**Background**

A maker of moulded toys wants a radio-controlled quadcopter in the shape of a twin-fin fighter jet, for beginners who fly indoors and crash often. It would sell 50,000 a year beside a 2.4 GHz handset and a USB charger that the maker already has. The maker moulds plastics and bead foam in its own tools and assembles by hand.

**Goals**

- Fly for 0.09 h (5.4 minutes) on one charge from a 3.7 V supply, drawing no more than 17 W in a hover.
- Lift at least 1.25 times its own weight with the battery half spent, so that a beginner can still climb away from trouble.
- Take off and hold its height at one key.
- Obey the handset out to 25 m.
- Let the user take the battery out for charging without tools.
- Look like a jet from above: one nose, swept wings, twin fins.

**Constraints**

- Size: it must fit a box tray of 300 × 210 × 60 mm, ready to fly.
- Mass: at most 60 g in flight, so that it does little harm when it hits someone.
- Walls: when it bumps into a flat wall, the body must touch first and not the blades.
- Hard landing: each motor presses down on its mount with 6 N. Nothing may break or stay bent.
- Battery: it must be shut in on all sides, and it needs room to swell with age.
- Propellers: they will be replaced by the user, who must be able to tell the right one for each place by eye.
- Tooling: the maker's moulds open in one straight pull, without side slides.
- Labour: the assembly line has screwdrivers and soldering irons, but no place for glue to cure or for welding.
- Cost: at most 9 US dollars for the craft, with battery and without handset, charger and box.

## Design

**1. What 60 g and 17 W allow**

I plan for a flying mass of 50 to 53 g, and use 53 g wherever lift is at stake. Each rotor then carries 53 / 4 = 13 g in a hover. Half a charge must still give 1.25 × 53 = 66 g.

The flight takes 17 W × 0.09 h = 1.53 Wh. A 500 mAh cell at 3.7 V holds 1.85 Wh, so the flight uses 83% of it. A 350 mAh cell, with 1.3 Wh, would fall short. The cell weighs 13 g, a quarter of the craft.

The structure's load case is the hard landing: 6 N on a motor of 2.85 g is about 215 times gravity.

**2. Rotors inside the jet, in a plus**

- *Rotors outside the wings.* A guarded rotor takes about 52 mm on each side. Of the 210 mm allowed, 106 mm would be left for the whole jet.
- *Rotors in an X through the wings.* To clear a central tray of 48.6 × 38 mm, the arms grow to about 57 mm. The wing must then be some 70 mm wide to each side level with the front rotors, which is no swept wing.
- *A plus.* Two rotors sit on the spine and two in the wings, where a jet is widest. The arms are 51 and 47 mm, and the tray fits between the ducts.

I take the plus. The wings droop, so their rotors stand 6 mm lower than the other two. Opposite rotors turn the same way, and rotor speeds do all the steering. There are no control surfaces to build.

**3. Direct drive from small brushed motors**

The cost aim decides this. A brushed coreless motor needs one transistor; a brushless one needs a three-phase controller, four times over.

- Motor: 7 × 16 mm, 1 mm shaft, 19,000 rpm a volt, about 0.5 mN·m an ampere.
- Hover: 0.7 mN·m at 29,500 rpm, against a rating of 0.8.
- Full throttle: 1.2 mN·m, which is also the motor's peak, at 38,000 rpm and 2.6 A.

The propeller is 40.6 mm across. At equal thrust, torque grows with diameter for blades of like shape, so a 55 mm propeller would need 0.7 × 55 / 40.6 = 0.95 mN·m in a hover. That exceeds the rating and would call for gears. The motor's own two bushes carry the rotor.

With the sag of cell and leads, I estimate 84 g of lift on a full cell and 74 g on a half-spent one.

**4. A foam body that takes the knocks**

Wings, chines and tailplanes cover about 149 cm² in plan without the ducts. Two skins of 0.8 mm ABS would weigh 149 × 2 × 0.08 × 1.05 = 25 g. Solid EPP bead foam at 45 g a litre weighs 8 g for about 181 cm³. The shell would add 17 g and break the mass limit.

The body is steam moulded and painted from above. Fins, nozzles, ducts and three feet are moulded in. The ducts are 46.5 mm across and leave 3 mm round the blade tips. Their rims rise 1 mm above the blades all round; ducts that ended level with the upper face would leave the front blades up to 5 mm proud at the flanks, where a finger can reach them. The blades end 24.7 mm inside the wing tips, so a flat wall meets foam.

**5. A nylon frame that holds the motors**

Foam can't hold a motor true, so one injection-moulded PA6 frame joins tray, four arms, motor cups and battery bay. The arms are channels 4 mm wide with 1 mm walls, and two pairs of ribs carry these walls across the tray's floor.

The weakest section lies 11 mm from a wing motor's axis, where the channel is only 3.5 mm high. There 6 N × 11 mm / 4.7 mm³ gives 14 MPa, against roughly 40 MPa at which moist nylon yields.

A PA6 lid closes the channels and caps the motors. Its loops snap over barbs on the cups. The strain is about 1.5 × 0.9 × 0.5 / 4.5² = 3.3%, which nylon takes and ABS, yielding near 2.5%, does not. Loops, pegs and crush ribs spare the line any glue that has to cure.

**6. A closed bay for a soft cell**

The pouch has no hard case, so the bay has no vents, and a bulkhead stops the cell in a crash. Four foam pads bridge the 1.35 mm between cell and door, and the cell may swell by 0.8 mm.

The door is PP because its latches bend at every charge. It hooks in at the back and clicks at both sides. Windows in the door let mould steel reach the hooks and barbs in a straight pull.

The bay has windows too, for hooks and barbs to catch in. The door's back wall must swing, so it ends 1.5 mm under the tray; two tongues on the frame lid reach down and fill the windows behind it. The latches end 0.2 mm under the tray, since ending at their barbs would leave slits of 0.7 mm.

**7. One board, short leads**

The flight board is FR4, 38 × 34.6 × 0.8 mm, at the rotor centre. It carries controller, motion sensor, receiver and a barometer for holding height. An open-cell pad shields the barometer from the rotors' wash.

- Four motors draw 4 × 2.6 = 10.4 A at most. The cell gives 25 × 0.5 = 12.5 A, and its plug is rated at 15 A.
- Motor leads of 0.7 mm run in the arms to 3 A plugs.
- Battery leads of 1.6 mm lie in a channel beside the cell. The plug is parted in the hand, outside the bay.
- The aerial wire lies in a pocket of the foam.
- A shunt at each motor's transistor, read while it conducts, shows a jammed rotor. The motor gets the cell's voltage times the share of time that the transistor conducts. A free rotor draws at most 2.6 / 3.7 = 0.7 A for each volt of this, a jammed one 2.6 / (3.7 - 38,000 / 19,000) = 1.5 A. At over 0.9 A a volt for 0.1 s, the controller stops all four motors.

**8. How the pieces are made**

- Frame, lid, top cover, door and propellers: injection moulding. At 50,000 a year the tools pay, and every opening faces the pull.
- Body: steam-moulded bead foam, parted low on the wing's edge.
- Pads: die cut from self-adhesive foam.
- Bought: motors, cell, plugs, switch, lamps and 1.4 mm thread-forming screws.

**9. Order of assembly and service**

1. Press the motors into the frame and lay their leads.
2. Lower the soldered board onto two pins, drive two screws, solder the battery pigtail and plug in the motors.
3. Stick the barometer pad under the lid and snap the lid down.
4. Lower the foam body over the frame. Add the top cover and its four screws, which clamp the foam.
5. Press on the propellers. One bar on blade and arm marks one hand, two bars the other.
6. Mate the battery plug, stick four pads under the cell, lay in plug and cell, and close the door.

Propellers pull off by hand. Four screws free the body.

**10. Check against the brief**

- Flight time, 0.09 h: 83% of the cell by calculation; to be tested.
- Hover power, 17 W: 4.4 A × 3.7 V = 16.3 W for the motors, 16.6 W with electronics and lamps; to be tested.
- Lift, 1.25 times the weight: 74 / 53 = 1.4 by estimate; to be tested.
- Take-off and height hold at one key, and 25 m range: to be tested.
- Battery out without tools: met as drawn, since a fingernail on the door's lips frees the latches and the plug parts by hand; to be tried again with the stiffened door.
- Jet shape: met, with one nose, swept wings and twin fins.
- Tray of 300 × 210 × 60 mm: met, at 257 × 184 × 49 mm.
- Mass, 60 g: met, at 50 to 53 g.
- Flat wall: met for a gentle bump. In a hard sideways strike I estimate that a cup gives 3.4 mm, so a blade may brush the foam, 3 mm away. Stiffer arms or wider ducts must cure this, unless crash trials show that it harms neither.
- Hard landing: 14 MPa in the weakest arm section. I estimate that a wing cup sinks 2 mm of its 4.4 mm to the floor. The snaps and the door, which the cell strikes with 27 N, make this one to be tested.
- Battery shut in on all sides: met while the door is latched. Only the play that door, hooks and latches need stays open, 0.3 mm at most.
- Room for the battery to swell: met, with 0.8 mm.
- Propellers told apart by eye: to be tested, since the bars are 1.8 mm long and only 0.2 mm high, black on black.
- Straight-pull tools, no curing or welding: met.
- Cost, 9 dollars: not costed; bought parts, moulding, flight board and labour have to be added up before release. Brushed motors, a single cell, tools without slides and snap fits serve it.

These weak spots remain open:

- The foam rises above the blades all round, but the ducts are open above and below, so a finger can still be put in. Lift with these rims, and a blade's blow on a finger from above or below, have to be tested.
- A push of 3 to 4 N on a door lip may trip a latch. The door must be stiffened at its latches, or a crash could spill the soft cell; how much has to be found in crash trials, as a fingernail must still open it.
- The motors' seat between crush ribs needs a trial for rocking. If they rock, the ribs in cup and cap must grip harder or run longer.

The model that follows still has the soft latches. I hold back its release until they are mended, and until lift, a blade's blow on a finger and all else that is still to be tested have passed, and the cost is known.

design.py (build123d, millimetres) builds the pieces and their assembly, and ends with product, the parts list, where each made piece names the folder of its shop programs. Its other words: bodies: what moves as one, the first standing still; joins: how the copies of a body hold; joints: a tree, each at 0 in the pose drawn; holds_by: the pair that keeps a setting, or hand, or load; stops: copies that meet at the end of a range; cables: drawn only; order: each copy with the way it comes from, and how far; show: about six seconds of the product at work; yearly: how many are made in a year; spec: the ratings, loads, sizes and flows of such a product; turn: leaves its place by turning; drives: what moves each axis; balances: it walks, flies, swims or balances. Part 1 of 2:

FILE: design.py
"""Jet-shaped foam quadcopter. x points to the nose, y to the left wing, z up; the origin is on the floor between the rotors."""
import functools
import math

from build123d import *


# ---- Rotors
LONG_ARM = 51  # centre to the front and rear rotor
WING_ARM = 47  # centre to a wing rotor
SEAM = 23  # where frame and frame lid meet
WING_SEAM = 17  # the same at the wing motors, which stand lower
ARMS = {"front": (0, LONG_ARM, SEAM), "left": (90, WING_ARM, WING_SEAM), "rear": (180, LONG_ARM, SEAM), "right": (270, WING_ARM, WING_SEAM)}  # heading, length, seam at the cup
BLADE_ANGLE = {"front": 52, "left": 125, "rear": 66, "right": -3}

# ---- Airframe: solid EPP bead foam
FOAM_DRAFT = 2
PLAN = [(101, 8, 0), (76, 32, 6), (48, 36.3, 4), (10.2, 92, 6), (-23.5, 92, 6), (-35, 82, 8), (-45.5, 35.5, 4.5), (-67.5, 61, 6), (-94.5, 61, 4), (-83, 15, 0)]  # left half: x, y, corner radius
BACK_Y = [0, 8, 15, 24, 35, 47, 70, 96]
BACK = {  # height of the upper face at station x and at each BACK_Y
    -100: [28.5, 28.5, 28.5, 28.4, 27.8, 26.8, 25, 22],
    -79: [29.5, 29.5, 29.6, 29.7, 29.2, 28, 25.4, 22],
    -58: [31.7, 31.7, 31.5, 31.1, 30.3, 28.9, 25.8, 22.2],
    -37: [35, 34.7, 33.4, 31.7, 30.6, 29.3, 26.2, 22.4],
    -16: [35.7, 35.5, 34, 32, 30.7, 29.2, 26, 22.5],
    5: [35.7, 35.5, 34, 32.2, 30.5, 28.8, 25.7, 22.3],
    26: [35.6, 35.4, 33.9, 31.4, 29, 27.3, 24.7, 22],
    47: [35, 34.5, 32.7, 29.7, 26.5, 25.6, 24, 21.5],
    68: [34.2, 33.5, 31.5, 27.9, 25.2, 24.8, 24, 21.5],
    89: [32.4, 31, 28.8, 26.2, 25, 24.8, 24, 21.5],
    110: [29.5, 28, 26.6, 25.4, 25, 24.8, 24, 21.5],
}
UNDERSIDE = [(0, 22), (24, 22), (47, 21.7), (70, 19.8), (100, 15.9)]  # y, z
EDGE_TOP_R, EDGE_LOW_R = 1.5, 1.2
PARTING, PARTING_W = 1.65, 0.5  # the mould's seam round the edge, over the lower face
BELLY_Z, BELLY_R = 13, 5
BELLY_SWEEP = [(0, -0.2), (0.7, 0.02), (2.2, 0.21), (4, 0.4), (5.9, 0.6), (7.8, 0.8), (9.8, 1)]  # rise over the bottom, share of the way from BELLY to BELLY_ROOT
BELLY = [(83, 7), (67, 27), (44, 29), (-27, 29.5), (-37, 18)]  # flat bottom, left half
BELLY_ROOT = [(96, 9), (73, 30), (43, 35), (-37, 36.5), (-51, 23)]  # the same corners under the wing
INTAKE = [(90.5, 13.5), (75.5, 27.8), (71, 24), (83, 12)]
INTAKE_DEPTH = 2
NOSE_Z = 25.3
NOSE = [  # x, half width, depth under NOSE_Z, height over it, and how far the flanks draw in toward the canopy
    (66, 8, 9.4, 9.6, 0.2), (78, 9, 9, 11.4, 0.25), (90, 10.2, 8.5, 13.6, 0.28), (101, 10.7, 8, 15.6, 0.28), (111, 10.5, 7.6, 16.5, 0.25),
    (119, 10, 7.3, 15.4, 0.22), (125, 9.4, 7, 12.8, 0.19), (129.5, 8.9, 6.8, 9.5, 0.13), (134, 8.2, 6.4, 7, 0.04), (140, 7.1, 5.8, 5.8, 0),
    (146, 5.6, 4.8, 4.8, 0), (150.5, 4, 3.6, 3.6, 0), (153, 2.5, 2.3, 2.3, 0), (154.4, 0.8, 0.8, 0.8, 0),
]
NOZZLE_Y, NOZZLE_Z = 11, 26
NOZZLE = [(-66, 8.8), (-86.5, 9), (-87.3, 8.1), (-102.5, 6.3)]  # x, radius
NOZZLE_END_LEAN = 14  # its end falls back above and below the middle
FLUTES, FLUTE_W, FLUTE_DEPTH = 8, 1.6, 0.4
FIN_Y, FIN_ROOT_Z, FIN_R = 29.8, 28, 1.8
FIN = [(-65.8, FIN_ROOT_Z), (-62.3, 49.3), (-36, 46.8), (-23, FIN_ROOT_Z)]  # x, z
FIN_T, FIN_DRAFT = 9.4, 5
PLINTH = [(-67, FIN_ROOT_Z), (-66, 34.6), (-25.7, 34.6), (-21.3, FIN_ROOT_Z)]
PLINTH_T, PLINTH_R = 10.4, 1.2
FIN_GROOVES, FIN_GROOVE_W, FIN_GROOVE_DEPTH = [-56.3, -46.3], 2.6, 0.5
FIN_PIPS = [(-35.5, 36), (-36.5, 41.5), (-42, 37), (-42.5, 42.5), (-49.5, 37), (-50.5, 43.5), (-60, 37.5), (-59.5, 44)]  # steam vent marks on each flank: x, z
FIN_EDGE_PIPS = [-28.5, -31.5, -34.5, -39, -43]  # and along its edge: x
FOOT_ROOT_Z, FOOT_EDGE_R = 24, 2.8
NOSE_FOOT = dict(x=103.5, y=0, lean=21, radius=5.2, thick=9)  # lean of its front and back, radius of the sole, thickness at the root
MAIN_FOOT = dict(x=-33, y=35.5, lean=11, radius=6.8, thick=10.5)
BLISTER_AT, BLISTER_R = (38.7, 38.5, 22.5), 6
DUCT_D, DUCT_Z, DUCT_DRAFT = 46.5, 24, 1  # the bore at that height
RIM_ROOT_T, RIM_TOP = 3.6, 12.8  # foam wall round each duct: thickness at its root, and its top over the motor's seam, 1 above the blades
VENT_RING, VENT_DOT, VENT_H = 1.3, 0.4, 0.15
VENTS = {"front": (24, [-90, -20, 90]), "rear": (24.6, [-155, -88, 25, 92]), "left": (23.5, [32, 102, 212, 282]), "right": (23.5, [32, 102, 212, 282])}  # z, angles from x
TOP_VENTS = [(82.5, 0), (96.5, 0), (125, 0), (145, 0), (-80, NOZZLE_Y), (29.5, 19), (58.5, 28), (74.5, 26)]  # left half: x, y
PANEL_DEPTH, PANEL_R, LINE_W = 0.3, 0.6, 0.9
PANELS = [
    [(-39, 39.5), (-30, 39.5), (-27.5, 51), (-36, 51)],
    [(-33, 53), (-28.5, 53), (-21, 76.5), (-26, 76.5)],
    [(-26, 78.5), (-20.5, 78.5), (-14, 85.3), (-20, 85.3)],
    [(-1, 72), (-1, 80), (11, 80), (16, 73.5), (12.5, 69)],
    [(20, 62.5), (25, 62.5), (29.5, 56), (25.5, 50), (24, 56)],
    [(-68, 38.7), (-78.5, 38.7), (-81, 49.7), (-77, 49.7)],
    [(80, 14), (87, 14), (82, 19), (78.8, 19), (78.5, 17)],
    [(68, 18.3), (71.8, 14.3), (75, 15), (71.3, 19.8)],
    [(30.8, 38.5), (39.8, 27.8), (47, 27.8), (34, 46)],
]
LINES = [
    [(-41, 42), (-31.5, 80.3), (-22.3, 88.3), (-5, 88.3)],
    [(-42, 37), (-28, 37), (-24.7, 55), (-18.5, 77.5), (-11, 85.3), (-4, 85.3), (-3.5, 72)],
    [(-51.5, 37), (-69, 57.3), (-90, 57.3), (-81.5, 24)],
    [(-67.5, 35.8), (-80.7, 35.8), (-84, 52.3), (-75.5, 52.3), (-62.5, 36.5)],
    [(33.5, 50.5), (51.5, 25.3), (38.8, 25.3), (26.5, 40.5)],
    [(66.5, 20.7), (71, 23), (76.3, 17), (76.8, 21.8), (82, 21.8), (90.5, 13.5)],
    [(73.5, 11.2), (80, 11.7)],
    [(81.5, 10.7), (93, 11.5)],
    [(14, 83), (19, 73.5), (16, 67.3)],
]
POCKET_PLAY = 0.25
NOTCH_W, NOTCH_TOP = 4.4, 27.5
FINGER_X, FINGER_TOP, FINGER_Y = (0.5, 15.5), 21.2, 40  # cut-out at the switch
ROOF_L, ROOF_W, ROOF_Z, ROOF_R = 31, 30, 28.5, 1.5  # the room over the board

# ---- Top cover
COVER_L, COVER_W, COVER_R, COVER_T = 50, 30, 3.5, 0.9
COVER_SEAT = [(8, 35), (11.5, 34.1), (12.9, 33.4), (17, 33.2)]  # underside: y, z
WINDOW_L, WINDOW_W, WINDOW_R = 33, 12, 1.2
POST_X, POST_Y = 21.6, 10.8
POSTS = [(sx * POST_X, sy * POST_Y) for sx in (1, -1) for sy in (1, -1)]
WELL_BORE, WELL_D, WELL_FLOOR = 2.9, 4.7, 1  # at the bottom

# ---- Frame and frame lid
WALL, THIN, DRAFT, ROOT_R = 1, 0.9, 0.6, 0.3
TRAY_L, TRAY_W, TRAY_R, TRAY_Z = 48.6, 38, 3, 13.5
FLOOR_Z = TRAY_Z + THIN
LID_Z = SEAM + THIN
OPENING_L, OPENING_W, OPENING_R = 35, 31, 3  # in the lid, over the board
GRIP_D = 2.6  # pin on the lid that it is gated on and held by
BITE_X, BITE_Y, BITE_SIZE = 19.5, 6, (0.7, 3.5, 0.5)  # ribs on the lid that press into the foam and take up its play
ARM_W, LONG_ARM_Z, ARM_KNEE = 4, 17.5, 2
GUSSET = 3.4  # under the root of the front and rear arm
ROOT_WALL, ROOT_WALL_W = 1.2, 17  # the tray's end walls are thicker where these arms stand on them
SPAR_T, SPAR_Z, SPAR_KNEE = 1.1, 19, 19.5  # two pairs of ribs carry the arms' walls across the floor, under the board; the long pair rises to the seam beyond it
WING_CRANK = [(19.3, SEAM), (23.3, 19.5), (33, 19.5), (36, WING_SEAM)]  # the seam along a wing arm: distance from the centre, z
TROUGH_W, TROUGH_DEPTH = 1.8, 0.4  # in a wing arm's strip, from the crank to the cap
TONGUE_W, TONGUE_H = 1.8, 0.6  # under each strip, keys it into the channel
RIB_REACH = 8  # the hollow rib for the leads, from the rotor's axis
CUP_D, CUP_DEPTH, CUP_BORE = 8.8, 12.6, 7.1
CUP_VENT, CUP_SEAT_T = 3.6, 1.2  # the ring that the motor stands on
CUP_GRIP, CUP_RIB_D, CAP_RIB_H = 6.8, 1.2, 3  # four crush ribs in the cup grip the 7 mm can at its foot, and four in the cap at its head
CUP_SLOT_W, CUP_SLOT_TOP, CUP_SLOT_R, LEAD_IN = 1.5, 6.5, 3, 0.3
CAP_H, CAP_BORE, CAP_HOLE, CAP_SLOT_DEPTH = 6.7, 7.2, 4.4, 3.9
PLAY = 0.2  # over the motor, under a barb, round a hook
LOOP_W, LOOP_T, LOOP_WINDOW, LOOP_ABOVE, LOOP_BELOW, LOOP_PLAY = 4.6, 0.9, 2.3, 1.5, 5.7, 0.1
BARB_W, BARB_H, BARB_TOP, BARB_CATCH = 2, 0.5, 1.2, 4.3
PEG_REACH, PEG_SIDE, PEG_D, PEG_L = 21, 2.7, 1.3, 2.2  # from the rotor's axis, along and across the arm
BOSS_D, BOSS_H = 3, 4.6
SCREW_D, SCREW_CLEAR, LONG_SCREW, SHORT_SCREW = 1.4, 1.7, 5, 4  # thread-forming screws for plastics
PILOT_D, PILOT_SPARE = 1.1, 0.6
BAY_X, BAY_W, BAY_WALL, BAY_R = (-22.8, 24), 28, 1.1, 1.8  # battery bay, outside; it has no opening that a twig could reach the cell through
BAY_Z = WING_SEAM - CUP_DEPTH
CHANNEL_W, DIVIDER_T, DIVIDER_END = 3.8, 1.2, 15.3  # a wall parts the cell from the channel on its right, where leads and plug lie
CHANNEL_Y = BAY_WALL + CHANNEL_W / 2 - BAY_W / 2
DIVIDER_Y = CHANNEL_Y + (CHANNEL_W + DIVIDER_T) / 2
BULKHEAD_X, BULKHEAD_H = 14.8, 3.5  # stops the cell in a crash before its head and leads meet the wall
SLEEVE_D, SLEEVE_BORE, SLEEVE_Z = 3.4, 1.7, 18.4  # hold the pigtail's two wires, so that no bending reaches their solder joints
DOOR_T, DOOR_GAP, DOOR_LIP, DOOR_SWING = 1.3, 0.25, 2, 11  # the pads hold the door off the rim, on its hooks and latches
DOOR_Z = BAY_Z - DOOR_GAP
HOOK_Y, HOOK_W, HOOK_T, HOOK_BAR, HOOK_REACH, HOOK_PLAY = 5, 3.6, 1, 1.5, 1, 0.3
SHIELD_W, SHIELD_T, SHIELD_Z = 17, 1.8, 12  # the door's back wall covers the hooks' windows in the bay, and tapers for the swing
LATCH_X, LATCH_W, LATCH_T, LATCH_BAR, LATCH_BARB_W, LATCH_BITE = 9, 9, 1.3, 6, 3.4, 0.8
LATCH_RAMP, LATCH_LEAD_IN = 70, 30  # from the way that the door moves

# ---- Flight board and what it carries
BOARD_L, BOARD_W, BOARD_T, BOARD_R, BOARD_Z = 38, 34.6, 0.8, 1, 19.4
BOARD_TOP = BOARD_Z + BOARD_T
MOUNT_X, MOUNT_Y, MOUNT_HOLE, MOUNT_PIN = 15, 7.3, 1.7, 1.5
BOARD_SCREWS = [(MOUNT_X, MOUNT_Y), (-MOUNT_X, -MOUNT_Y)]
BOARD_PINS = [(MOUNT_X, -MOUNT_Y), (-MOUNT_X, MOUNT_Y)]
LAMP_X, LAMP_Y, LAMP_DROP, LAMP_HOLE, LAMP_DRILL = 16.3, 15.7, 2, 3.2, 0.9
LAMP_D, LAMP_H, LAMP_FLANGE, LAMP_LEG, LAMP_PITCH = 3, 5.2, 3.8, 4, 2.54  # T-1 LED
SWITCH_AT, SWITCH_DRILL, LEVER_SLOT = (8.5, -15.7), 0.9, (5, 2.5)
SLIDE_SWITCH_L = 8.5  # body length along the travel
SLIDE_SWITCH_W = 3.7  # body width
SLIDE_SWITCH_H = 3.5  # body height, along the lever
SLIDE_SWITCH_TURN = 90  # 0: lever up from the board, 90: lever level with the board
SLIDE_SWITCH_MID = 1.85  # depth of the body's middle below the board
SLIDE_SWITCH_LEVER = 4  # how far the lever stands out
SLIDE_SWITCH_LEVER_X = 2  # lever size along the travel
SLIDE_SWITCH_LEVER_Y = 1.5  # lever size across
SLIDE_SWITCH_TRAVEL = 2  # travel from one position to the next
SLIDE_SWITCH_WAYS = 2  # positions
SLIDE_SWITCH_PINS = [[-2.5, 0], [0, 0], [2.5, 0]]  # pins' places on the board, x and y
SLIDE_SWITCH_PEGS = []  # x of the frame's solder legs, if it has them
SLIDE_SWITCH_PIN = 0.6  # pin width
LEVER_Z = BOARD_Z - SLIDE_SWITCH_MID
SOCKET_REACH = {"front": 15.5, "left": 14, "rear": 15.5, "right": 14}  # centre to each motor socket
SOCKET_W, SOCKET_H, SOCKET_BACK, SOCKET_MOUTH = 4.2, 1.4, 2, 2.5  # Molex Pico-EZmate 78171-0002, 3 A on AWG 28
PLUG_L, PLUG_W, PLUG_H, PLUG_Z, PLUG_KEY = 3.8, 3.2, 1.25, 0.3, 0.6  # Molex Pico-EZmate 78172-0002, pressed in from above
PLUG_GRIP = 0.04
PIGTAIL_HOLES, PIGTAIL_DRILL = [(-14.2, CHANNEL_Y), (-17, CHANNEL_Y)], 1.2  # plus, minus
BARO_AT, BARO_PAD, BARO_TAB = (7.7, 5.5), (5, 5, 2.5), 7  # the pad hangs by its sticky face under a tab of the lid; its dry face lies on the barometer, squeezed by a quarter
AERIAL_AT, AERIAL_Z, AERIAL_END, AERIAL_DRILL = (-12, 8.5), 27, 12, 0.8

# ---- Battery
CELL_L, CELL_W, CELL_T, CELL_X = 35, 20, 8, -21.1  # 802035 pouch cell
CELL_Y = (BAY_W / 2 - BAY_WALL + DIVIDER_Y + DIVIDER_T / 2) / 2
CELL_HEAD = (3, 17, 4)  # its protection board, forward
CELL_PAD, CELL_PAD_X, CELL_PAD_Y = (7, 4, 2), (-14, 8), 7  # open-cell foam, squeezed by a third; only they lie in the 1.35 under the cell, which may swell by 0.8
POWER_T, POWER_W, POWER_PITCH = 3.2, 6.4, 2.2  # A30 in-line pair for one cell, 15 A; it lies loose on its edge and comes out with the cell, 12 clear of the bay
POWER_X, POWER_SOCKET_L, POWER_PLUG_L, POWER_IN = 10, 7, 6, 3.5  # where the halves meet, the grip of each, and how far they engage
POWER_Z = DOOR_Z + POWER_W / 2

# ---- Motor and propeller
MOTOR_D, MOTOR_L, MOTOR_SHAFT, MOTOR_REACH, MOTOR_NOSE, MOTOR_RECESS = 7, 16, 1, 5, 2.5, 0.4  # 716 coreless motor
MOTOR_FACE = CAP_H - THIN - PLAY  # above the seam
HUB_D, HUB_H, HUB_BORE, HUB_BORE_DEPTH, HUB_FLAT = 4, 6.4, 1.1, 3.8, 1.4
HUB_DIMPLE = (1.3, 0.2)  # in its crown, round the gate
HUB_GRIP, HUB_RIB_D = 0.8, 0.5  # three crush ribs grip the 1 mm shaft without stretching the hub
HUB_Z = MOTOR_FACE + MOTOR_REACH - HUB_BORE_DEPTH  # above the seam
BLADE_Z, BLADE_T, BLADE_EDGE = 3, 0.95, 0.55
BLADE = [(1, 3, 34), (4, 4.1, 34), (8, 5.8, 30), (12, 6.7, 24), (15.5, 6.3, 20), (18, 5.1, 17.5), (19.6, 3.3, 16), (20.3, 1.4, 15.5)]  # radius, width in plan, angle
MARKS = {"front": 1, "rear": 1, "left": 2, "right": 2}
MARK_SIZE, MARK_PITCH, BLADE_MARK_AT, ARM_MARK_AT = (0.6, 1.8, 0.2), 1.2, 5, 17  # from the rotor's axis
WIRE, POWER_WIRE = 0.7, 1.6  # AWG 28, and AWG 22 in silicone

ON_FLOOR = (Align.CENTER, Align.CENTER, Align.MIN)
HANGING = (Align.CENTER, Align.CENTER, Align.MAX)


def tan(degrees):
    return math.tan(math.radians(degrees))


def on_arm(arm, along, across=0, z=0):
    """A point given along and across one of the four arms."""
    return Vector(along, across, z).rotate(Axis.Z, ARMS[arm][0])


def rotor(arm, z=0):
    return on_arm(arm, ARMS[arm][1], 0, z)


def both_sides(half):
    """A closed outline from its left half."""
    return [(p[0], p[1]) for p in half] + [(p[0], -p[1]) for p in reversed(half)]


def span_curve(x, half):
    """A smooth line from wing tip to wing tip at station x, through (y, z) of the left half."""
    points = [(-y, z) for y, z in half[:0:-1]] + list(half)
    return Edge.make_spline([Vector(x, y, z) for y, z in points], parameters=[y for y, z in points])


def below_curve(x, half, floor=-10):
    """The section between that line and the floor."""
    top = span_curve(x, half)
    a, b = top @ 0, top @ 1
    return Face(Wire([top, *Wire.make_polygon([b, (x, b.Y, floor), (x, a.Y, floor), a], close=False).edges()]))


def side_prism(points, width, plane=Plane.XZ):
    """A side view drawn out evenly to both sides."""
    with BuildPart() as prism:
        with BuildSketch(plane):
            Polygon(*points, align=None)
        extrude(amount=width / 2, both=True)
    return prism.part


def taper_box(length, width, radius, z0, z1, draft, at=(0, 0)):
    """A block that has its size at z0 and narrows toward z1; a negative draft widens it."""
    with BuildPart() as block:
        for z, less in ((z0, 0), (z1, abs(z1 - z0) * tan(draft))):
            with BuildSketch(Plane.XY.offset(z)), Locations(at):
                if radius:
                    RectangleRounded(length - 2 * less, width - 2 * less, radius - less)
                else:
                    Rectangle(length - 2 * less, width - 2 * less)
        loft(ruled=True)
    return block.part


def taper_pin(d, z0, z1, draft, at=(0, 0)):
    """A round pin that has its size at z0 and narrows toward z1; a negative draft widens it."""
    plane = Plane((at[0], at[1], z0), z_dir=(0, 0, z1 - z0))
    if not draft:
        return Solid.make_cylinder(d / 2, abs(z1 - z0), plane)
    return Solid.make_cone(d / 2, d / 2 - abs(z1 - z0) * tan(draft), abs(z1 - z0), plane)


# ---------------------------------------------------------------- Airframe
@functools.cache
def under_back():
    """All that lies under the upper face of wings and fuselage."""
    with BuildPart() as back:
        loft([below_curve(x, list(zip(BACK_Y, heights))) for x, heights in BACK.items()])
    return back.part


def under_wing(lift=0):
    """All that lies under the wings' lower face."""
    with BuildPart() as air:
        extrude(below_curve(-130, [(y, z + lift) for y, z in UNDERSIDE], -20), amount=310, dir=(1, 0, 0))
    return air.part


def plan_view():
    with BuildSketch(Plane.XY.offset(BELLY_Z)) as plan:
        Polygon(*both_sides(PLAN), align=None)
        for x, y, radius in PLAN:
            if radius:
                fillet([v for v in plan.vertices() if math.hypot(v.X - x, abs(v.Y) - y) < 0.01], radius)
    return plan.sketch


def deck():
    """Wings, chines and tailplanes as one drooping plate with rounded edges."""
    with BuildPart() as plate:
        extrude(plan_view(), amount=25, dir=(0, 0, 1), taper=FOAM_DRAFT)
        add(under_back(), mode=Mode.INTERSECT)
        add(under_wing(), mode=Mode.SUBTRACT)
        for side, radius in ((-1, EDGE_TOP_R), (0, EDGE_LOW_R)):
            face = plate.faces().sort_by(SortBy.AREA)[-2:].sort_by(Axis.Z)[side]
            fillet([e for e in face.edges() if abs(e.center().Y) > 1], radius)
    return plate.part


def parting_seam():
    """The fine ridge that stands out of the plate's drafted edge where the mould's halves meet."""
    with BuildPart() as seam:
        extrude(plan_view(), amount=25, dir=(0, 0, 1))
        add(under_wing(PARTING + PARTING_W / 2), mode=Mode.INTERSECT)
        add(under_wing(PARTING - PARTING_W / 2), mode=Mode.SUBTRACT)
    return seam.part


@functools.cache
def belly():
    """The lower fuselage: a flat bottom that rounds into sloping sides."""
    with BuildPart() as hull:
        for rise, spread in BELLY_SWEEP:
            half = [(a + (c - a) * spread, b + (d - b) * spread) for (a, b), (c, d) in zip(BELLY, BELLY_ROOT)]
            with BuildSketch(Plane.XY.offset(BELLY_Z + rise)) as outline:
                Polygon(*both_sides(half), align=None)
                fillet(outline.vertices(), BELLY_R)
        loft()
    return hull.part


def intakes():
    """The two mouths, sunk into the sloping front of the belly."""
    with BuildPart() as mouths:
        with BuildSketch():
            Polygon(*INTAKE, align=None)
            mirror(about=Plane.XZ)
        extrude(amount=UNDERSIDE[0][1] - 0.3, dir=(0, 0, 1))
        add(belly().moved(Location((0, 0, INTAKE_DEPTH))), mode=Mode.SUBTRACT)
    return mouths.part


def nose_section(x, half, depth, height, pinch):
    """Half an ellipse below; above, an arch whose flanks draw in, so that the canopy flows out of the nose."""
    turns = [k * math.pi / 8 for k in range(9)]
    over = [Vector(x, half * math.cos(t) * (1 - pinch * math.sin(t)), NOSE_Z + height * math.sin(t)) for t in turns]
    under = [Vector(x, -half * math.cos(t), NOSE_Z - depth * math.sin(t)) for t in turns]
    lean = pinch * half
    return Face(Wire([
        Edge.make_spline(over, [Vector(0, -lean, height), Vector(0, -lean, -height)], parameters=turns, scale=False),
        Edge.make_spline(under, [Vector(0, 0, -depth), Vector(0, 0, depth)], parameters=turns, scale=False),
    ]))


def nozzle():
    (x0, r0), (x1, r1) = NOZZLE[2:4]
    with BuildPart() as pipe:
        with BuildSketch():
            Polygon((NOZZLE[0][0], 0), *NOZZLE, (NOZZLE[-1][0], 0), align=None)
        revolve(axis=Axis.X)
        flute = side_prism([(x0 - 1, r0 - FLUTE_DEPTH), (x0 - 1, r0 + 1), (x1 - 2, r1 + 1), (x1 - 2, r1 - FLUTE_DEPTH - 0.2)], FLUTE_W)
        add([flute.rotate(Axis.X, (k + 0.5) * 360 / FLUTES) for k in range(FLUTES)], mode=Mode.SUBTRACT)
        tip, back = x1 + 0.2, x1 + 0.2 + r0 * tan(NOZZLE_END_LEAN)
        add(side_prism([(tip, 0), (back, r0), (x1 - 2, r0), (x1 - 2, -r0), (back, -r0)], 2 * r0), mode=Mode.SUBTRACT)
    return pipe.part.moved(Location((0, NOZZLE_Y, NOZZLE_Z)))


def blade_of_foam(outline, thick, draft, radius):
    """A side view that thins upward from the fin's root, with its free edges rounded."""
    with BuildPart() as blade:
        add(side_prism(outline, 2 * thick))
        add(taper_box(300, thick, 0, FIN_ROOT_Z, FIN[1][1] + 1, draft), mode=Mode.INTERSECT)
        fillet([e for e in blade.edges() if e.center().Z > FIN_ROOT_Z + 0.1], radius)
    return blade.part


def fin_flank(z):
    """Half the fin's thickness at that height."""
    return FIN_T / 2 - (z - FIN_ROOT_Z) * tan(FIN_DRAFT)


def fin():
    """A blade on its plinth. Two grooves run down each flank of both."""
    ledge, top = PLINTH[1][1], FIN[1][1] + 1
    flank = [(PLINTH_T / 2, FIN_ROOT_Z), (PLINTH_T / 2 - (ledge - FIN_ROOT_Z) * tan(FOAM_DRAFT), ledge - 1), (fin_flank(ledge), ledge - 0.3), (fin_flank(top), top)]
    sunk = [(y - FIN_GROOVE_DEPTH, z) for y, z in flank] + [(PLINTH_T, top), (PLINTH_T, FIN_ROOT_Z)]
    with BuildPart() as tail:
        add(blade_of_foam(FIN, FIN_T, FIN_DRAFT, FIN_R))
        add(blade_of_foam(PLINTH, PLINTH_T, FOAM_DRAFT, PLINTH_R))
        grooves = [side_prism(sunk, FIN_GROOVE_W, Plane.YZ.offset(x)) for x in FIN_GROOVES]
        add(grooves + [cut.mirror(Plane.XZ) for cut in grooves], mode=Mode.SUBTRACT)
        pips = [vent_dot(Vector(x, side * fin_flank(z), z), Vector(0, side, 0)) for x, z in FIN_PIPS for side in (1, -1)]
        add(pips + [dot_on_top(tail.part, x, 0) for x in FIN_EDGE_PIPS])
    return tail.part.moved(Location((0, FIN_Y, 0)))


def both_ends(half):
    """A cross-section from its half on the plus side."""
    return list(half) + [(-y, z) for y, z in reversed(half)]


def foot(x, y, lean, radius, thick):
    touch = (radius * math.cos(math.radians(lean)), radius * (1 - math.sin(math.radians(lean))))
    root = touch[0] + (FOOT_ROOT_Z - touch[1]) * tan(lean)
    with BuildPart() as leg:
        with BuildSketch(Plane.XZ):
            with BuildLine():
                Polyline(*both_ends([touch, (root, FOOT_ROOT_Z)]))
                ThreePointArc((-touch[0], touch[1]), (0, 0), touch)
            make_face()
        extrude(amount=thick, both=True)
        add(taper_box(100, thick, 0, FOOT_ROOT_Z, -1, FOAM_DRAFT + 1), mode=Mode.INTERSECT)
        flanks = leg.faces().sort_by(Axis.Y)
        fillet([e for e in flanks[0].edges() + flanks[-1].edges() if e.center().Z < FOOT_ROOT_Z - 0.1], FOOT_EDGE_R)
    return leg.part.moved(Location((x, y, 0)))


def fuselage_front():
    with BuildPart() as front:
        loft([nose_section(*row) for row in NOSE])
        add(foot(**NOSE_FOOT))
    return front.part


def blister():
    with BuildPart() as dome:
        with Locations(BLISTER_AT):
            Sphere(BLISTER_R, arc_size1=-90, arc_size2=0, align=(Align.CENTER, Align.CENTER, Align.MAX))
    return dome.part


def panel_lines():
    """Shallow panels and lines that follow the upper face."""
    panels = [Face(Wire.make_polygon(panel)) for panel in PANELS]
    outlines = [panel.fillet_2d(PANEL_R, panel.vertices()) for panel in panels] + [Face(groove(line)) for line in LINES]
    floor = under_back().moved(Location((0, 0, -PANEL_DEPTH)))
    left = [Solid.extrude(outline, (0, 0, 40)).cut(floor) for outline in outlines]
    return left + [mark.mirror(Plane.XZ) for mark in left]


def groove(line):
    """The outline of a narrow line through these points."""
    points = [Vector(*p) for p in line]
    normals = [(b - a).normalized().rotate(Axis.Z, 90) for a, b in zip(points, points[1:])]
    sides = [(m + n) * (LINE_W / 2 / (1 + m.dot(n))) for m, n in zip(normals[:1] + normals, normals + normals[-1:])]
    return Wire.make_polygon([p + s for p, s in zip(points, sides)] + [p - s for p, s in zip(points, sides)][::-1])


def ducts(low=-2, high=42):
    return [taper_pin(DUCT_D + 2 * (high - DUCT_Z) * tan(DUCT_DRAFT), high, low, DUCT_DRAFT, tuple(rotor(arm))) for arm in ARMS]


def duct_rims():
    """The walls that rise above the blades, still solid; the ducts bore them out."""
    return [taper_pin(DUCT_D + 2 * RIM_ROOT_T, DUCT_Z - 1, ARMS[arm][2] + RIM_TOP, FOAM_DRAFT, tuple(rotor(arm))) for arm in ARMS]


def vent_dot(at, out):
    """The pip that one hole of a steam vent leaves on a face."""
    return Solid.make_cone(VENT_DOT - VENT_H, VENT_DOT + VENT_H, 2 * VENT_H, Plane(at + out * VENT_H, z_dir=-out))


def dot_on_top(body, x, y):
    """The same on a face that looks up."""
    at, out = max(body.find_intersection_points(Axis((x, y, 0), (0, 0, 1))), key=lambda hit: hit[0].Z)
    return Solid.make_cylinder(VENT_DOT, 3 * VENT_H, Plane(at + out * VENT_H, z_dir=-out))


def vent_marks(body):
    """The rosettes that the mould's steam vents leave in the ducts and on the upper face."""
    spots = [(0, 0)] + [(VENT_RING * math.cos(k * math.pi / 3), VENT_RING * math.sin(k * math.pi / 3)) for k in range(6)]
    dots = [dot_on_top(body, x + dx, side + dy) for x, y in TOP_VENTS for side in sorted({y, -y}) for dx, dy in spots]
    for arm, (z, angles) in VENTS.items():
        for angle in angles:
            for across, up in spots:
                out = Vector(1, 0, 0).rotate(Axis.Z, angle + math.degrees(2 * across / DUCT_D))
                dots.append(vent_dot(rotor(arm, z + up) + out * DUCT_D / 2, -out))
    return dots


def pockets():
    """The room for the frame, open to below: tray, board and aerial, a notch for each arm, finger room at the switch."""
    more = 2 * POCKET_PLAY
    with BuildPart() as room:
        add(taper_box(TRAY_L + more, TRAY_W + more, TRAY_R, LID_Z, BELLY_Z - 1, -1))
        add(taper_box(ROOF_L, ROOF_W, ROOF_R, ROOF_Z, LID_Z - 1, -FOAM_DRAFT))
        add(taper_pin(GRIP_D + 2, SEAM + CAP_H + POCKET_PLAY, LID_Z, -FOAM_DRAFT))
        add(taper_box(2 * LONG_ARM - DUCT_D + 4, NOTCH_W, 0, NOTCH_TOP, BELLY_Z - 1, -1))
        add(taper_box(NOTCH_W, 2 * WING_ARM - DUCT_D + 4, 0, NOTCH_TOP, BELLY_Z - 1, -1))
        add(taper_box(FINGER_X[1] - FINGER_X[0], FINGER_Y, 0, FINGER_TOP, BELLY_Z - 1, -FOAM_DRAFT, (sum(FINGER_X) / 2, -FINGER_Y / 2)))
    return room.part


def over_seat(lift=0, length=COVER_L + 10):
    """All that lies over the top cover's underside."""
    return side_prism(both_ends([(y, z + lift) for y, z in COVER_SEAT] + [(COVER_SEAT[-1][0], 45)]), length, Plane.YZ)


def cover_seat():
    with BuildPart() as seat:
        with BuildSketch(Plane.XY.offset(LID_Z)):
            RectangleRounded(COVER_L + POCKET_PLAY, COVER_W + POCKET_PLAY, COVER_R)
            RectangleRounded(WINDOW_L - 2 * POCKET_PLAY, WINDOW_W - 2 * POCKET_PLAY, WINDOW_R, mode=Mode.SUBTRACT)
        extrude(amount=15)
        add(over_seat(), mode=Mode.INTERSECT)
    return seat.part


def well_holes():
    return [taper_pin(WELL_D + POCKET_PLAY, LID_Z, 40, -1, at) for at in POSTS]


@functools.cache
def make_airframe():
    left = [nozzle(), fin(), foot(**MAIN_FOOT), blister()]
    with BuildPart() as airframe:
        add([deck(), parting_seam()])
        add(belly())
        add(panel_lines() + [intakes()], mode=Mode.SUBTRACT)
        add([fuselage_front(), *duct_rims(), *left, *(part.mirror(Plane.XZ) for part in left)])
        add([*ducts(), pockets(), cover_seat(), *well_holes()], mode=Mode.SUBTRACT)
        add(vent_marks(airframe.part))
    return airframe.part


# ---------------------------------------------------------------- Top cover
def make_top_cover():
    with BuildPart() as cover:
        with BuildSketch(Plane.XY.offset(LID_Z)):
            RectangleRounded(COVER_L, COVER_W, COVER_R)
            RectangleRounded(WINDOW_L, WINDOW_W, WINDOW_R, mode=Mode.SUBTRACT)
        extrude(amount=15)
        add(over_seat(), mode=Mode.INTERSECT)
        add([taper_pin(WELL_D, LID_Z, 40, -DRAFT, at).cut(over_seat()) for at in POSTS])
        add(over_seat(COVER_T), mode=Mode.SUBTRACT)
        add(well_bores(), mode=Mode.SUBTRACT)
    return cover.part


def well_bores():
    return [taper_pin(WELL_BORE, LID_Z + WELL_FLOOR, 40, -DRAFT, at).fuse(taper_pin(SCREW_CLEAR, LID_Z, LID_Z + WELL_FLOOR, 0, at)) for at in POSTS]


# ---------------------------------------------------------------- Frame
def seam_line(arm):
    """The seam along an arm, from the centre outward: distance, z."""
    crank = WING_CRANK if ARMS[arm][2] == WING_SEAM else []
    return [(0, SEAM), *crank, (80, ARMS[arm][2])]


def arm_side(arm, inset):
    """An arm seen from the side, with the rib for the leads: outside (inset 0), or its channel, which runs on into the motor's bore."""
    _, length, seam = ARMS[arm]
    wing = seam == WING_SEAM
    wall, under, rib = (TRAY_W if wing else TRAY_L) / 2, (TRAY_Z if wing else LONG_ARM_Z) + inset, length - RIB_REACH + inset
    root, end = wall - (2 * WALL if inset else THIN / 2), length - (CUP_SLOT_R if inset else 0)
    heel = [(root, under)] if wing else [(root, TRAY_Z + inset), (wall - inset / 2, TRAY_Z + inset), (wall + GUSSET - inset / 2, under)]
    knee = ARM_KNEE + inset / 2
    low = seam - CUP_DEPTH
    lean = (SEAM - low) * tan(DRAFT)
    return [(root, SEAM), *heel, (rib - knee, under), (rib, under - knee), (rib + lean, low), (end - lean, low), (end, SEAM)]


def arm_bar(arm, inset=0):
    with BuildPart() as bar:
        add(side_prism(arm_side(arm, inset), 2 * ARM_W))
        add(taper_box(200, ARM_W - 2 * inset, 0, SEAM, 0, DRAFT), mode=Mode.INTERSECT)
    return bar.part.rotate(Axis.Z, ARMS[arm][0])


def peg_places(arm):
    """The two pegs at an arm's root, on the seam."""
    _, length, seam = ARMS[arm]
    return [on_arm(arm, length - PEG_REACH, side * PEG_SIDE, WING_CRANK[1][1] if seam == WING_SEAM else SEAM) for side in (1, -1)]


def at_cup(arm):
    """The middle of a motor cup on its seam, with x along the arm."""
    return Location(rotor(arm, ARMS[arm][2]), (0, 0, ARMS[arm][0]))


def on_cups(*shapes):
    return [shape.moved(at_cup(arm)) for arm in ARMS for shape in shapes]


def over_seam():
    """All that lies over the seam between frame and lid."""
    return side_prism(both_ends(seam_line("left")[1:] + [(80, 45)]), 160, Plane.YZ)


def motor_cup():
    """The outside of a cup with its two barbs."""
    out = CUP_D / 2 + LOOP_PLAY + BARB_H
    with BuildPart() as cup:
        add(taper_pin(CUP_D, 0, -CUP_DEPTH, DRAFT))
        add(side_prism(both_ends([(CUP_BORE / 2, -BARB_TOP), (out, -BARB_CATCH + 0.5), (out, -BARB_CATCH)]), BARB_W, Plane.YZ))
    return cup.part


def crush_ribs(count, grip, d, z0, z1, lead_in, draft=0):
    """Round ribs in a bore that leave the diameter `grip` free at z0, and run to their tapered ends at z1."""
    end = z1 - math.copysign(lead_in, z1 - z0)
    with BuildPart() as ribs:
        with BuildSketch(Plane.XZ):
            Polygon((0, z0), (d / 2, z0), (d / 2 - abs(end - z0) * tan(draft), end), (d / 8, z1), (0, z1), align=None)
        revolve(axis=Axis.Z)
    return [ribs.part.moved(Location(((grip + d) / 2, 0, 0))).rotate(Axis.Z, (k + 0.5) * 360 / count) for k in range(count)]


def cup_bore():
    seat = MOTOR_FACE - MOTOR_L
    with BuildPart() as bore:
        add(taper_pin(CUP_BORE, seat, 0, -DRAFT))
        add(crush_ribs(4, CUP_GRIP, CUP_RIB_D, seat - 0.1, -LEAD_IN, 1, DRAFT), mode=Mode.SUBTRACT)
    return bore.part


def cup_slots():
    """Three slots that let the cup grip, the vent in its floor, and the way out for the leads."""
    seat, low = MOTOR_FACE - MOTOR_L, -CUP_DEPTH - 1
    with BuildPart() as slots:
        slot = taper_box(CUP_D / 2, CUP_SLOT_W, 0, -CUP_SLOT_TOP, low, -DRAFT, (CUP_SLOT_R + CUP_D / 4, 0))
        add([slot.rotate(Axis.Z, angle) for angle in (-90, 0, 90)])
        add([taper_pin(CUP_VENT, seat, low, -1), taper_pin(CUP_BORE - 0.2, seat - CUP_SEAT_T, low, -1)])
        add(taper_box(CUP_D / 2 + 0.5, ARM_W - 2 * WALL - 0.3, 0, seat, low, -DRAFT, (-CUP_D / 4 - 0.25, 0)))
    return slots.part


def lamp_places():
    return [(sx * LAMP_X, sy * LAMP_Y) for sx in (1, -1) for sy in (1, -1)]


def frame_rooms():
    """The hollows of the frame that open upward: tray, channels, motor bores, peg holes, and the openings for lever, lamps, hooks and latches."""
    with BuildPart() as tray:
        add(taper_box(TRAY_L - 2 * THIN, TRAY_W - 2 * THIN, TRAY_R - THIN, SEAM, FLOOR_Z, 1))
        add([taper_box(2 * ROOT_WALL, ROOT_WALL_W, 0, SEAM, TRAY_Z, -DRAFT, (side * TRAY_L / 2, 0)) for side in (1, -1)], mode=Mode.SUBTRACT)
        fillet(tray.faces().sort_by(Axis.Z)[0].edges(), ROOT_R)
    rooms = [tray.part]
    rooms.append(taper_box(LEVER_SLOT[0], 3 * WALL, 0, LEVER_Z - LEVER_SLOT[1] / 2, SEAM, -1, (SWITCH_AT[0], -TRAY_W / 2 + WALL / 2)))
    rooms += [taper_pin(LAMP_HOLE, TRAY_Z, FLOOR_Z, -1, at) for at in lamp_places()]
    rooms += [taper_box(BAY_WALL + 2 * PLAY, HOOK_W + 2 * PLAY, 0, BAY_Z + HOOK_BAR, FLOOR_Z + ROOT_R, -DRAFT, (BAY_X[0] + BAY_WALL / 2, y)) for y in (HOOK_Y, -HOOK_Y)]
    rooms += [taper_box(LATCH_BARB_W + 2 * PLAY, BAY_WALL + 2 * PLAY, 0, BAY_Z + LATCH_BAR, FLOOR_Z + ROOT_R, -DRAFT, (LATCH_X, side * (BAY_W - BAY_WALL) / 2)) for side in (1, -1)]
    for arm in ARMS:
        rooms.append(arm_bar(arm, WALL))
        rooms += [taper_pin(PEG_D, p.Z - PEG_L - 0.5, p.Z, -DRAFT, tuple(p)) for p in peg_places(arm)]
    return rooms + on_cups(cup_bore())


def pilot(at, z, engaged):
    """The hole that a screw forms its thread in, with a lead-in."""
    return taper_pin(PILOT_D + engaged * tan(DRAFT), z, z - engaged - PILOT_SPARE, DRAFT, at).fuse(Solid.make_cone(SCREW_D / 2 + 0.05, PILOT_D / 2, LEAD_IN, Plane((*at, z), z_dir=(0, 0, -1))))


def bay_box(inset, top):
    draft = -DRAFT if inset else DRAFT
    return taper_box(BAY_X[1] - BAY_X[0] - 2 * inset, BAY_W - 2 * inset, BAY_R - inset, top, BAY_Z - inset, draft, (sum(BAY_X) / 2, 0))


def spars():
    """Each arm's walls run on across the floor to the opposite arm."""
    across, end = (ARM_W - SPAR_T) / 2, TRAY_L / 2 - WALL
    with BuildPart() as long_spar:
        add(side_prism(both_ends([(end, FLOOR_Z), (end, SEAM), (SPAR_KNEE + 2, SEAM), (SPAR_KNEE, SPAR_Z + 1), (SPAR_KNEE - 0.2, SPAR_Z)]), 2 * SPAR_T))
        add(taper_box(2 * TRAY_L, SPAR_T, 0, FLOOR_Z, SEAM, DRAFT), mode=Mode.INTERSECT)
    short_spar = taper_box(SPAR_T, TRAY_W - THIN, 0, FLOOR_Z, SPAR_Z, DRAFT)
    return [spar.moved(Location(side * way * across)) for spar, way in ((long_spar.part, Vector(0, 1, 0)), (short_spar, Vector(1, 0, 0))) for side in (1, -1)]


def sleeve_bores():
    return [taper_pin(SLEEVE_BORE, TRAY_Z, SLEEVE_Z, -DRAFT, at) for at in PIGTAIL_HOLES]


@functools.cache
def make_frame():
    pegs = [p for arm in ARMS for p in peg_places(arm)]
    back, side = BAY_X[0] + BAY_WALL / 2, (BAY_W - BAY_WALL) / 2
    with BuildPart() as frame:
        add([taper_box(TRAY_L, TRAY_W, TRAY_R, SEAM, TRAY_Z, 1), bay_box(0, TRAY_Z)])
        add([arm_bar(arm) for arm in ARMS] + on_cups(motor_cup()) + [taper_pin(BOSS_D, p.Z, p.Z - BOSS_H, DRAFT, tuple(p)) for p in pegs])
        add([over_seam(), bay_box(BAY_WALL, TRAY_Z)], mode=Mode.SUBTRACT)
        add(taper_box(DIVIDER_END - back, DIVIDER_T, 0, TRAY_Z, BAY_Z, DRAFT, ((DIVIDER_END + back) / 2, DIVIDER_Y)))
        add(taper_box(WALL, side - DIVIDER_Y + DIVIDER_T / 2, 0, TRAY_Z, TRAY_Z - BULKHEAD_H, DRAFT, (BULKHEAD_X, (side + DIVIDER_Y - DIVIDER_T / 2) / 2)))
        add(frame_rooms() + on_cups(cup_slots()), mode=Mode.SUBTRACT)
        posts = [taper_pin(BOSS_D, SEAM, FLOOR_Z, -DRAFT, at) for at in POSTS]  # for the cover screws, tied to the end walls
        ties = [taper_box(2.2, WALL, 0, SEAM, FLOOR_Z, -DRAFT, (x + math.copysign(1, x), y)) for x, y in POSTS]
        mounts = [taper_pin(BOSS_D, BOARD_Z, FLOOR_Z, -1, at) for at in BOARD_SCREWS] + [taper_pin(BOSS_D - 0.6, BOARD_Z, FLOOR_Z, -1, at) for at in BOARD_PINS]
        sleeves = [taper_pin(SLEEVE_D, SLEEVE_Z, FLOOR_Z, -DRAFT, at) for at in PIGTAIL_HOLES]
        sleeves.append(taper_box(1.6, 2, 0, SLEEVE_Z, FLOOR_Z, -DRAFT, (-MOUNT_X, (CHANNEL_Y - MOUNT_Y) / 2)))  # tied to the boss beside them
        add(posts + ties + mounts + sleeves + spars() + [taper_pin(MOUNT_PIN, BOARD_Z, BOARD_TOP + 0.7, 3, at) for at in BOARD_PINS])
        pilots = [pilot(at, SEAM, LONG_SCREW - WELL_FLOOR - THIN) for at in POSTS] + [pilot(at, BOARD_Z, SHORT_SCREW - BOARD_T) for at in BOARD_SCREWS]
        add(pilots + sleeve_bores(), mode=Mode.SUBTRACT)
    return frame.part


# ---------------------------------------------------------------- Frame lid
def loop_inside():
    """The face of a loop that slides over the barb, with its lead-in."""
    inner = CUP_D / 2 + LOOP_PLAY
    return [(inner, 0), (inner + 0.05, -LOOP_BELOW + 0.5), (inner + 0.25, -LOOP_BELOW)]


def motor_cap():
    """The outside of a cap, with the two loops that snap over the cup's barbs."""
    inner = CUP_D / 2 + LOOP_PLAY
    with BuildPart() as cap:
        add(taper_pin(CUP_D, 0, CAP_H, DRAFT))
        fillet(cap.edges().group_by(Axis.Z)[-1], 0.4)
        loop = [(inner - 1.2, 0), *loop_inside(), (inner + LOOP_T + 0.1, -LOOP_BELOW), (inner + LOOP_T, LOOP_ABOVE - 1), (inner - 1.2, LOOP_ABOVE + 1)]
        with BuildPart(mode=Mode.PRIVATE) as ear:
            add(side_prism(loop, 2 * LOOP_W, Plane.YZ))
            add(taper_box(LOOP_W, 40, 0, -LOOP_BELOW, CAP_H, DRAFT), mode=Mode.INTERSECT)
            add(taper_box(LOOP_WINDOW, 20, 0, -BARB_CATCH - PLAY, CAP_H, -DRAFT), mode=Mode.SUBTRACT)
        add([ear.part, ear.part.mirror(Plane.XZ)])
    return cap.part


def cap_bore():
    roof = CAP_H - THIN
    with BuildPart() as bore:
        add(taper_pin(CAP_BORE, 0, roof, DRAFT))
        add(crush_ribs(4, CUP_GRIP, CUP_RIB_D, roof + 1, roof - CAP_RIB_H, 1), mode=Mode.SUBTRACT)
        add(taper_pin(CAP_HOLE, roof, CAP_H, 1))
    return bore.part


def cap_slots():
    with BuildPart() as slot:
        add(taper_box(2, CUP_SLOT_W, 0, CAP_H - CAP_SLOT_DEPTH, CAP_H + 1, -1, (CUP_SLOT_R + 1.2, 0)))
        fillet(slot.faces().sort_by(Axis.Z)[0].edges().filter_by(Axis.X), CUP_SLOT_W / 2 - 0.1)
    return [slot.part.rotate(Axis.Z, 90 * k) for k in range(4)]


def hand_marks(count, along):
    """Where the bars stand that tell the two hands apart."""
    return [along + (k - (count - 1) / 2) * MARK_PITCH for k in range(count)]


def arm_strip(arm):
    """The strip that covers an arm's channel, with its tongue and the mark of the propeller that belongs there."""
    _, length, seam = ARMS[arm]
    wing, cap = seam == WING_SEAM, length - CUP_D / 2 - LEAD_IN
    under = [(TRAY_W / 2 - WALL, SEAM), *seam_line(arm)[1:-1], (length, seam)]
    over = [(r + 0.5 * (0 < k < len(under) - 1), z + THIN) for k, (r, z) in enumerate(under)]
    start = WING_CRANK[-1][0] if wing else length - PEG_REACH
    with BuildPart() as strip:
        add(side_prism(under + over[::-1], 2 * ARM_W))
        add(taper_box(200, ARM_W, 0, seam, SEAM + 2 * WALL, DRAFT), mode=Mode.INTERSECT)
        add(taper_box(cap - start, TONGUE_W, 0, seam, seam - TONGUE_H, 5, ((cap + start) / 2, 0)))
        if wing:
            add(taper_box(cap - start + 0.5, TROUGH_W, 0, seam + THIN - TROUGH_DEPTH, SEAM, -1, ((cap + start + 0.5) / 2, 0)), mode=Mode.SUBTRACT)
        with Locations(*[(r, 0, (WING_CRANK[1][1] if wing else seam) + THIN) for r in hand_marks(MARKS[arm], length - ARM_MARK_AT)]):
            Box(*MARK_SIZE, align=ON_FLOOR)
    return strip.part.rotate(Axis.Z, ARMS[arm][0])


def lid_openings():
    """Four openings over the board; the cross between them ties opposite strips together."""
    length, width = (OPENING_L - ARM_W) / 2, (OPENING_W - ARM_W) / 2
    return [taper_box(length, width, OPENING_R, SEAM, LID_Z, -1, (sx * (ARM_W + length) / 2, sy * (ARM_W + width) / 2)) for sx in (1, -1) for sy in (1, -1)]


@functools.cache
def make_frame_lid():
    pegs = [p for arm in ARMS for p in peg_places(arm)]
    with BuildPart() as lid:
        add([taper_box(TRAY_L, TRAY_W, TRAY_R, SEAM, LID_Z, 1), taper_pin(GRIP_D, LID_Z, SEAM + CAP_H, 2)])
        add([arm_strip(arm) for arm in ARMS] + on_cups(motor_cap()) + [taper_pin(BOSS_D, p.Z, p.Z + THIN, 1, tuple(p)) for p in pegs])
        add([*lid_openings(), *on_cups(cap_bore(), *cap_slots())], mode=Mode.SUBTRACT)
        x, y = (middle + BARO_TAB / 2 for middle in BARO_AT)
        add(taper_box(x, y, 1, SEAM, LID_Z, 1, (x / 2, y / 2)))  # carries the barometer's pad
        shutter = taper_box(LEVER_SLOT[0] - PLAY, WALL, 0, SEAM, LEVER_Z + LEVER_SLOT[1] / 2, DRAFT, (SWITCH_AT[0], -TRAY_W / 2 + WALL / 2 + 0.1))  # closes the slot over the switch
        tongues = [taper_box(BAY_WALL + PLAY, HOOK_W + 2 * PLAY, 0, SEAM, BAY_Z + HOOK_BAR + HOOK_T + HOOK_PLAY, DRAFT, (BAY_X[0] + BAY_WALL / 2, side * HOOK_Y)) for side in (1, -1)]  # fill the bay's windows over the door's hooks
        add([shutter, *tongues] + [taper_pin(PEG_D, p.Z, p.Z - PEG_L, 1, tuple(p)) for p in pegs])
        with Locations(*[(x, y, LID_Z) for x, y in POSTS]):
            Hole(SCREW_CLEAR / 2, THIN)
        with Locations((0, 0, LID_Z)), GridLocations(2 * BITE_X, 2 * BITE_Y, 2, 2):
            Box(*BITE_SIZE, align=ON_FLOOR)
    return lid.part


# ---------------------------------------------------------------- Battery door
def latch_barb():
    """Root, lower and upper corner of the tip, and top of a barb on the left latch: y, z. Its ramp rests on the edge of the bay's window."""
    wall = BAY_W / 2 - (TRAY_Z - BAY_Z - LATCH_BAR) * tan(DRAFT)
    root, tip, bar = BAY_W / 2 + PLAY, wall - LATCH_BITE, BAY_Z + LATCH_BAR
    under = bar + LATCH_BITE / tan(LATCH_RAMP)
    return [(root, bar - (root - wall) / tan(LATCH_RAMP)), (tip, under), (tip, under + LEAD_IN), (root, under + LEAD_IN + (root - tip) / tan(LATCH_LEAD_IN))]

def door_windows():
    """Openings under hooks and barbs, through which the mould forms them."""
    low = DOOR_Z - DOOR_T - 1
    hooks = [taper_box(HOOK_REACH + HOOK_PLAY + 0.1, HOOK_W + 0.1, 0, BAY_Z + HOOK_BAR, low, -1, (BAY_X[0] + (HOOK_REACH - HOOK_PLAY + 0.1) / 2, y)) for y in (HOOK_Y, -HOOK_Y)]
    root, tip, *_ = latch_barb()
    lean = (tip[1] - low) * tan(DRAFT)
    with BuildPart() as barb:
        add(side_prism([(root[0] + lean, low), root, tip, (tip[0] - 0.1, tip[1]), (tip[0] - 0.1 - lean, low)], 40, Plane.YZ))
        add(taper_box(LATCH_BARB_W + 0.1, 40, 0, tip[1] + 1, low, -DRAFT, (LATCH_X, 0)), mode=Mode.INTERSECT)
    return [*hooks, barb.part, barb.part.mirror(Plane.XZ)]


def latch():
    """The springy arm on the door's left side, with its barb."""
    barb = latch_barb()
    inner, top = barb[-1][0], TRAY_Z - PLAY  # covers the bay's window up to the tray
    lean = (top - DOOR_Z) * tan(DRAFT)
    with BuildPart() as arm:
        add(taper_box(LATCH_W, LATCH_T, 0, DOOR_Z, top, DRAFT, (LATCH_X, inner - lean + LATCH_T / 2)))
        add(side_prism([*barb, (inner + 0.3, top), (inner + 0.3, barb[0][1])], LATCH_BARB_W, Plane.YZ.offset(LATCH_X)))
    return arm.part


def shield(back, knee):
    """The door's back wall, which carries the hooks up to its knee."""
    inner = back + SHIELD_T
    with BuildPart() as wall:
        add(side_prism([(back, DOOR_Z), (inner, DOOR_Z), (inner - 0.05, knee), (inner - (SHIELD_Z - knee) * tan(DOOR_SWING), SHIELD_Z), (back + 0.1, SHIELD_Z)], 2 * SHIELD_W))
        add(taper_box(100, SHIELD_W, 0, DOOR_Z, SHIELD_Z, 1), mode=Mode.INTERSECT)
    return wall.part


def make_battery_door():
    """Hooks in at the back and swings up until both latches click; a nail on the lip beside a latch tips it out of its window."""
    back, top = BAY_X[0] - HOOK_PLAY - SHIELD_T, BAY_Z + HOOK_BAR + HOOK_T
    with BuildPart() as door:
        with BuildSketch(Plane.XY.offset(DOOR_Z)):
            with Locations(((back + BAY_X[1]) / 2, 0)):
                RectangleRounded(BAY_X[1] - back, BAY_W, BAY_R)
            with Locations((LATCH_X, 0)):
                RectangleRounded(LATCH_W, BAY_W + 2 * (PLAY + LATCH_T + DOOR_LIP), BAY_R)
        extrude(amount=-DOOR_T)
        with Locations((BAY_X[1] - BAY_WALL / 2, 0, DOOR_Z)):
            Box(BAY_WALL - PLAY, BAY_W / 2, DOOR_GAP, align=ON_FLOOR)  # bears on the bay's front wall
        add(shield(back, top))
        with Locations(*[(BAY_X[0] + HOOK_REACH, y, top) for y in (HOOK_Y, -HOOK_Y)]):
            Box(HOOK_REACH + HOOK_PLAY + WALL / 2, HOOK_W, HOOK_T, align=(Align.MAX, Align.CENTER, Align.MAX))
        add([latch(), latch().mirror(Plane.XZ)])
        add(door_windows(), mode=Mode.SUBTRACT)
    return door.part


# ---------------------------------------------------------------- Propellers
def blade_section(radius, width, angle):
    """Flat below, arched above, with blunt edges; the leading edge is the high one."""
    def point(y, lift):
        return Vector(radius, y, BLADE_Z + y * tan(angle) + lift)
    slant, half = math.cos(math.radians(angle)), width / 2
    edge = BLADE_EDGE / 2 / slant
    arch = edge + (BLADE_T - BLADE_EDGE) / slant * min(1, width / BLADE[1][1])
    top = Edge.make_spline([point(-half, edge), point(0, arch), point(half, edge)], parameters=[0, 1, 2])
    return Face(Wire([top, *Wire.make_polygon([point(half, edge), point(half, -edge), point(-half, -edge), point(-half, edge)], close=False).edges()]))


def propeller_with(marks):
    """Turns anticlockwise, seen from above."""
    dimple, depth = HUB_DIMPLE
    with BuildPart() as propeller:
        with BuildSketch(Plane.XZ) as hub:
            Polygon((0, 0), (HUB_D / 2 - 0.1, 0), (HUB_D / 2, 1.5), (HUB_D / 2, HUB_H), (0, HUB_H), align=None)
            fillet(hub.vertices().group_by(Axis.Y)[-1].sort_by(Axis.X)[-1], (HUB_D - HUB_FLAT) / 2)
            Polygon((0, 0), (HUB_BORE / 2 + PLAY, 0), (HUB_BORE / 2, LEAD_IN), (HUB_BORE / 2, HUB_BORE_DEPTH), (0, HUB_BORE_DEPTH), align=None, mode=Mode.SUBTRACT)
        revolve(axis=Axis.Z)
        add(taper_pin(dimple, HUB_H, HUB_H - depth, 15), mode=Mode.SUBTRACT)
        add(crush_ribs(3, HUB_GRIP, HUB_RIB_D, HUB_BORE_DEPTH + 0.5, LEAD_IN + 0.1, 0.4))
        blade = loft([blade_section(*row) for row in BLADE], mode=Mode.PRIVATE)
        bars = [taper_box(*MARK_SIZE[:2], 0, HUB_H, 0, 0, (r, 0)) & blade.moved(Location((0, 0, MARK_SIZE[2]))) for r in hand_marks(marks, BLADE_MARK_AT)]
        add([part.rotate(Axis.Z, turn) for part in (blade, *bars) for turn in (0, 180)])
    return propeller.part


def make_propeller_b():
    return propeller_with(MARKS["left"])


def make_propeller_a():
    """Turns clockwise, seen from above."""
    with BuildPart() as propeller:
        add(propeller_with(MARKS["front"]))
        mirror(about=Plane.XZ, mode=Mode.REPLACE)
    return propeller.part


# ---------------------------------------------------------------- Flight board and pads
def board_drills():
    """Every hole of the bare board: x, y, diameter."""
    holes = [(x, y, MOUNT_HOLE) for x, y in BOARD_SCREWS + BOARD_PINS]
    holes += [(x + side * LAMP_PITCH / 2, y, LAMP_DRILL) for x, y in lamp_places() for side in (1, -1)]
    holes += [(SWITCH_AT[0] + x, SWITCH_AT[1] + y, SWITCH_DRILL) for x, y in SLIDE_SWITCH_PINS]
    holes += [(x, y, PIGTAIL_DRILL) for x, y in PIGTAIL_HOLES]
    return holes + [(*AERIAL_AT, AERIAL_DRILL)]


def board_outline():
    with BuildSketch() as outline:
        RectangleRounded(BOARD_L, BOARD_W, BOARD_R)
    return outline.sketch


def make_flight_board():
    with BuildPart() as board:
        with BuildSketch():
            add(board_outline())
            for x, y, d in board_drills():
                with Locations((x, y)):
                    Circle(d / 2, mode=Mode.SUBTRACT)
        extrude(amount=BOARD_T)
    return board.part


def foam_pad(length, width, thick):
    with BuildPart() as pad:
        with BuildSketch():
            RectangleRounded(length, width, 1)
        extrude(amount=thick)
    return pad.part


def make_barometer_pad():
    return foam_pad(*BARO_PAD)


def make_battery_pad():
    return foam_pad(*CELL_PAD)


# ---------------------------------------------------------------- Bought parts
def make_motor_can():
    with BuildPart() as can:
        Cylinder(MOTOR_D / 2, MOTOR_L, align=HANGING)
        fillet(can.edges().group_by(Axis.Z)[-1], 0.4)
        Cylinder(MOTOR_NOSE / 2, 0.5, align=ON_FLOOR)  # front bush
        with Locations((0, 0, -MOTOR_L)):
            Cylinder(MOTOR_D / 2 - 0.5, MOTOR_RECESS, align=ON_FLOOR, mode=Mode.SUBTRACT)  # brush cap
        with Locations((0, 0, 0.5)):
            Hole(MOTOR_SHAFT / 2 + 0.03, MOTOR_L - 1.5)
    return can.part


def make_motor_shaft():
    with BuildPart() as shaft:
        with Locations((0, 0, MOTOR_REACH)):
            Cylinder(MOTOR_SHAFT / 2, MOTOR_REACH + MOTOR_L - 3, align=HANGING)
        chamfer(shaft.edges().group_by(Axis.Z)[-1], 0.1)
    return shaft.part


def tapping_screw(length):
    with BuildPart() as screw:
        with BuildSketch(Plane.XZ):
            Polygon((0, -length), (0.15, -length), (SCREW_D / 2, 1.1 - length), (SCREW_D / 2, 0), (1.35, 0), (1.35, 0.65), (0.95, 1.15), (0, 1.15), align=None)
        revolve(axis=Axis.Z)
        with BuildSketch(Plane.XY.offset(1.15)):  # cross recess
            Rectangle(1.5, 0.35)
            Rectangle(0.35, 1.5)
        extrude(amount=-0.7, mode=Mode.SUBTRACT)
    return screw.part
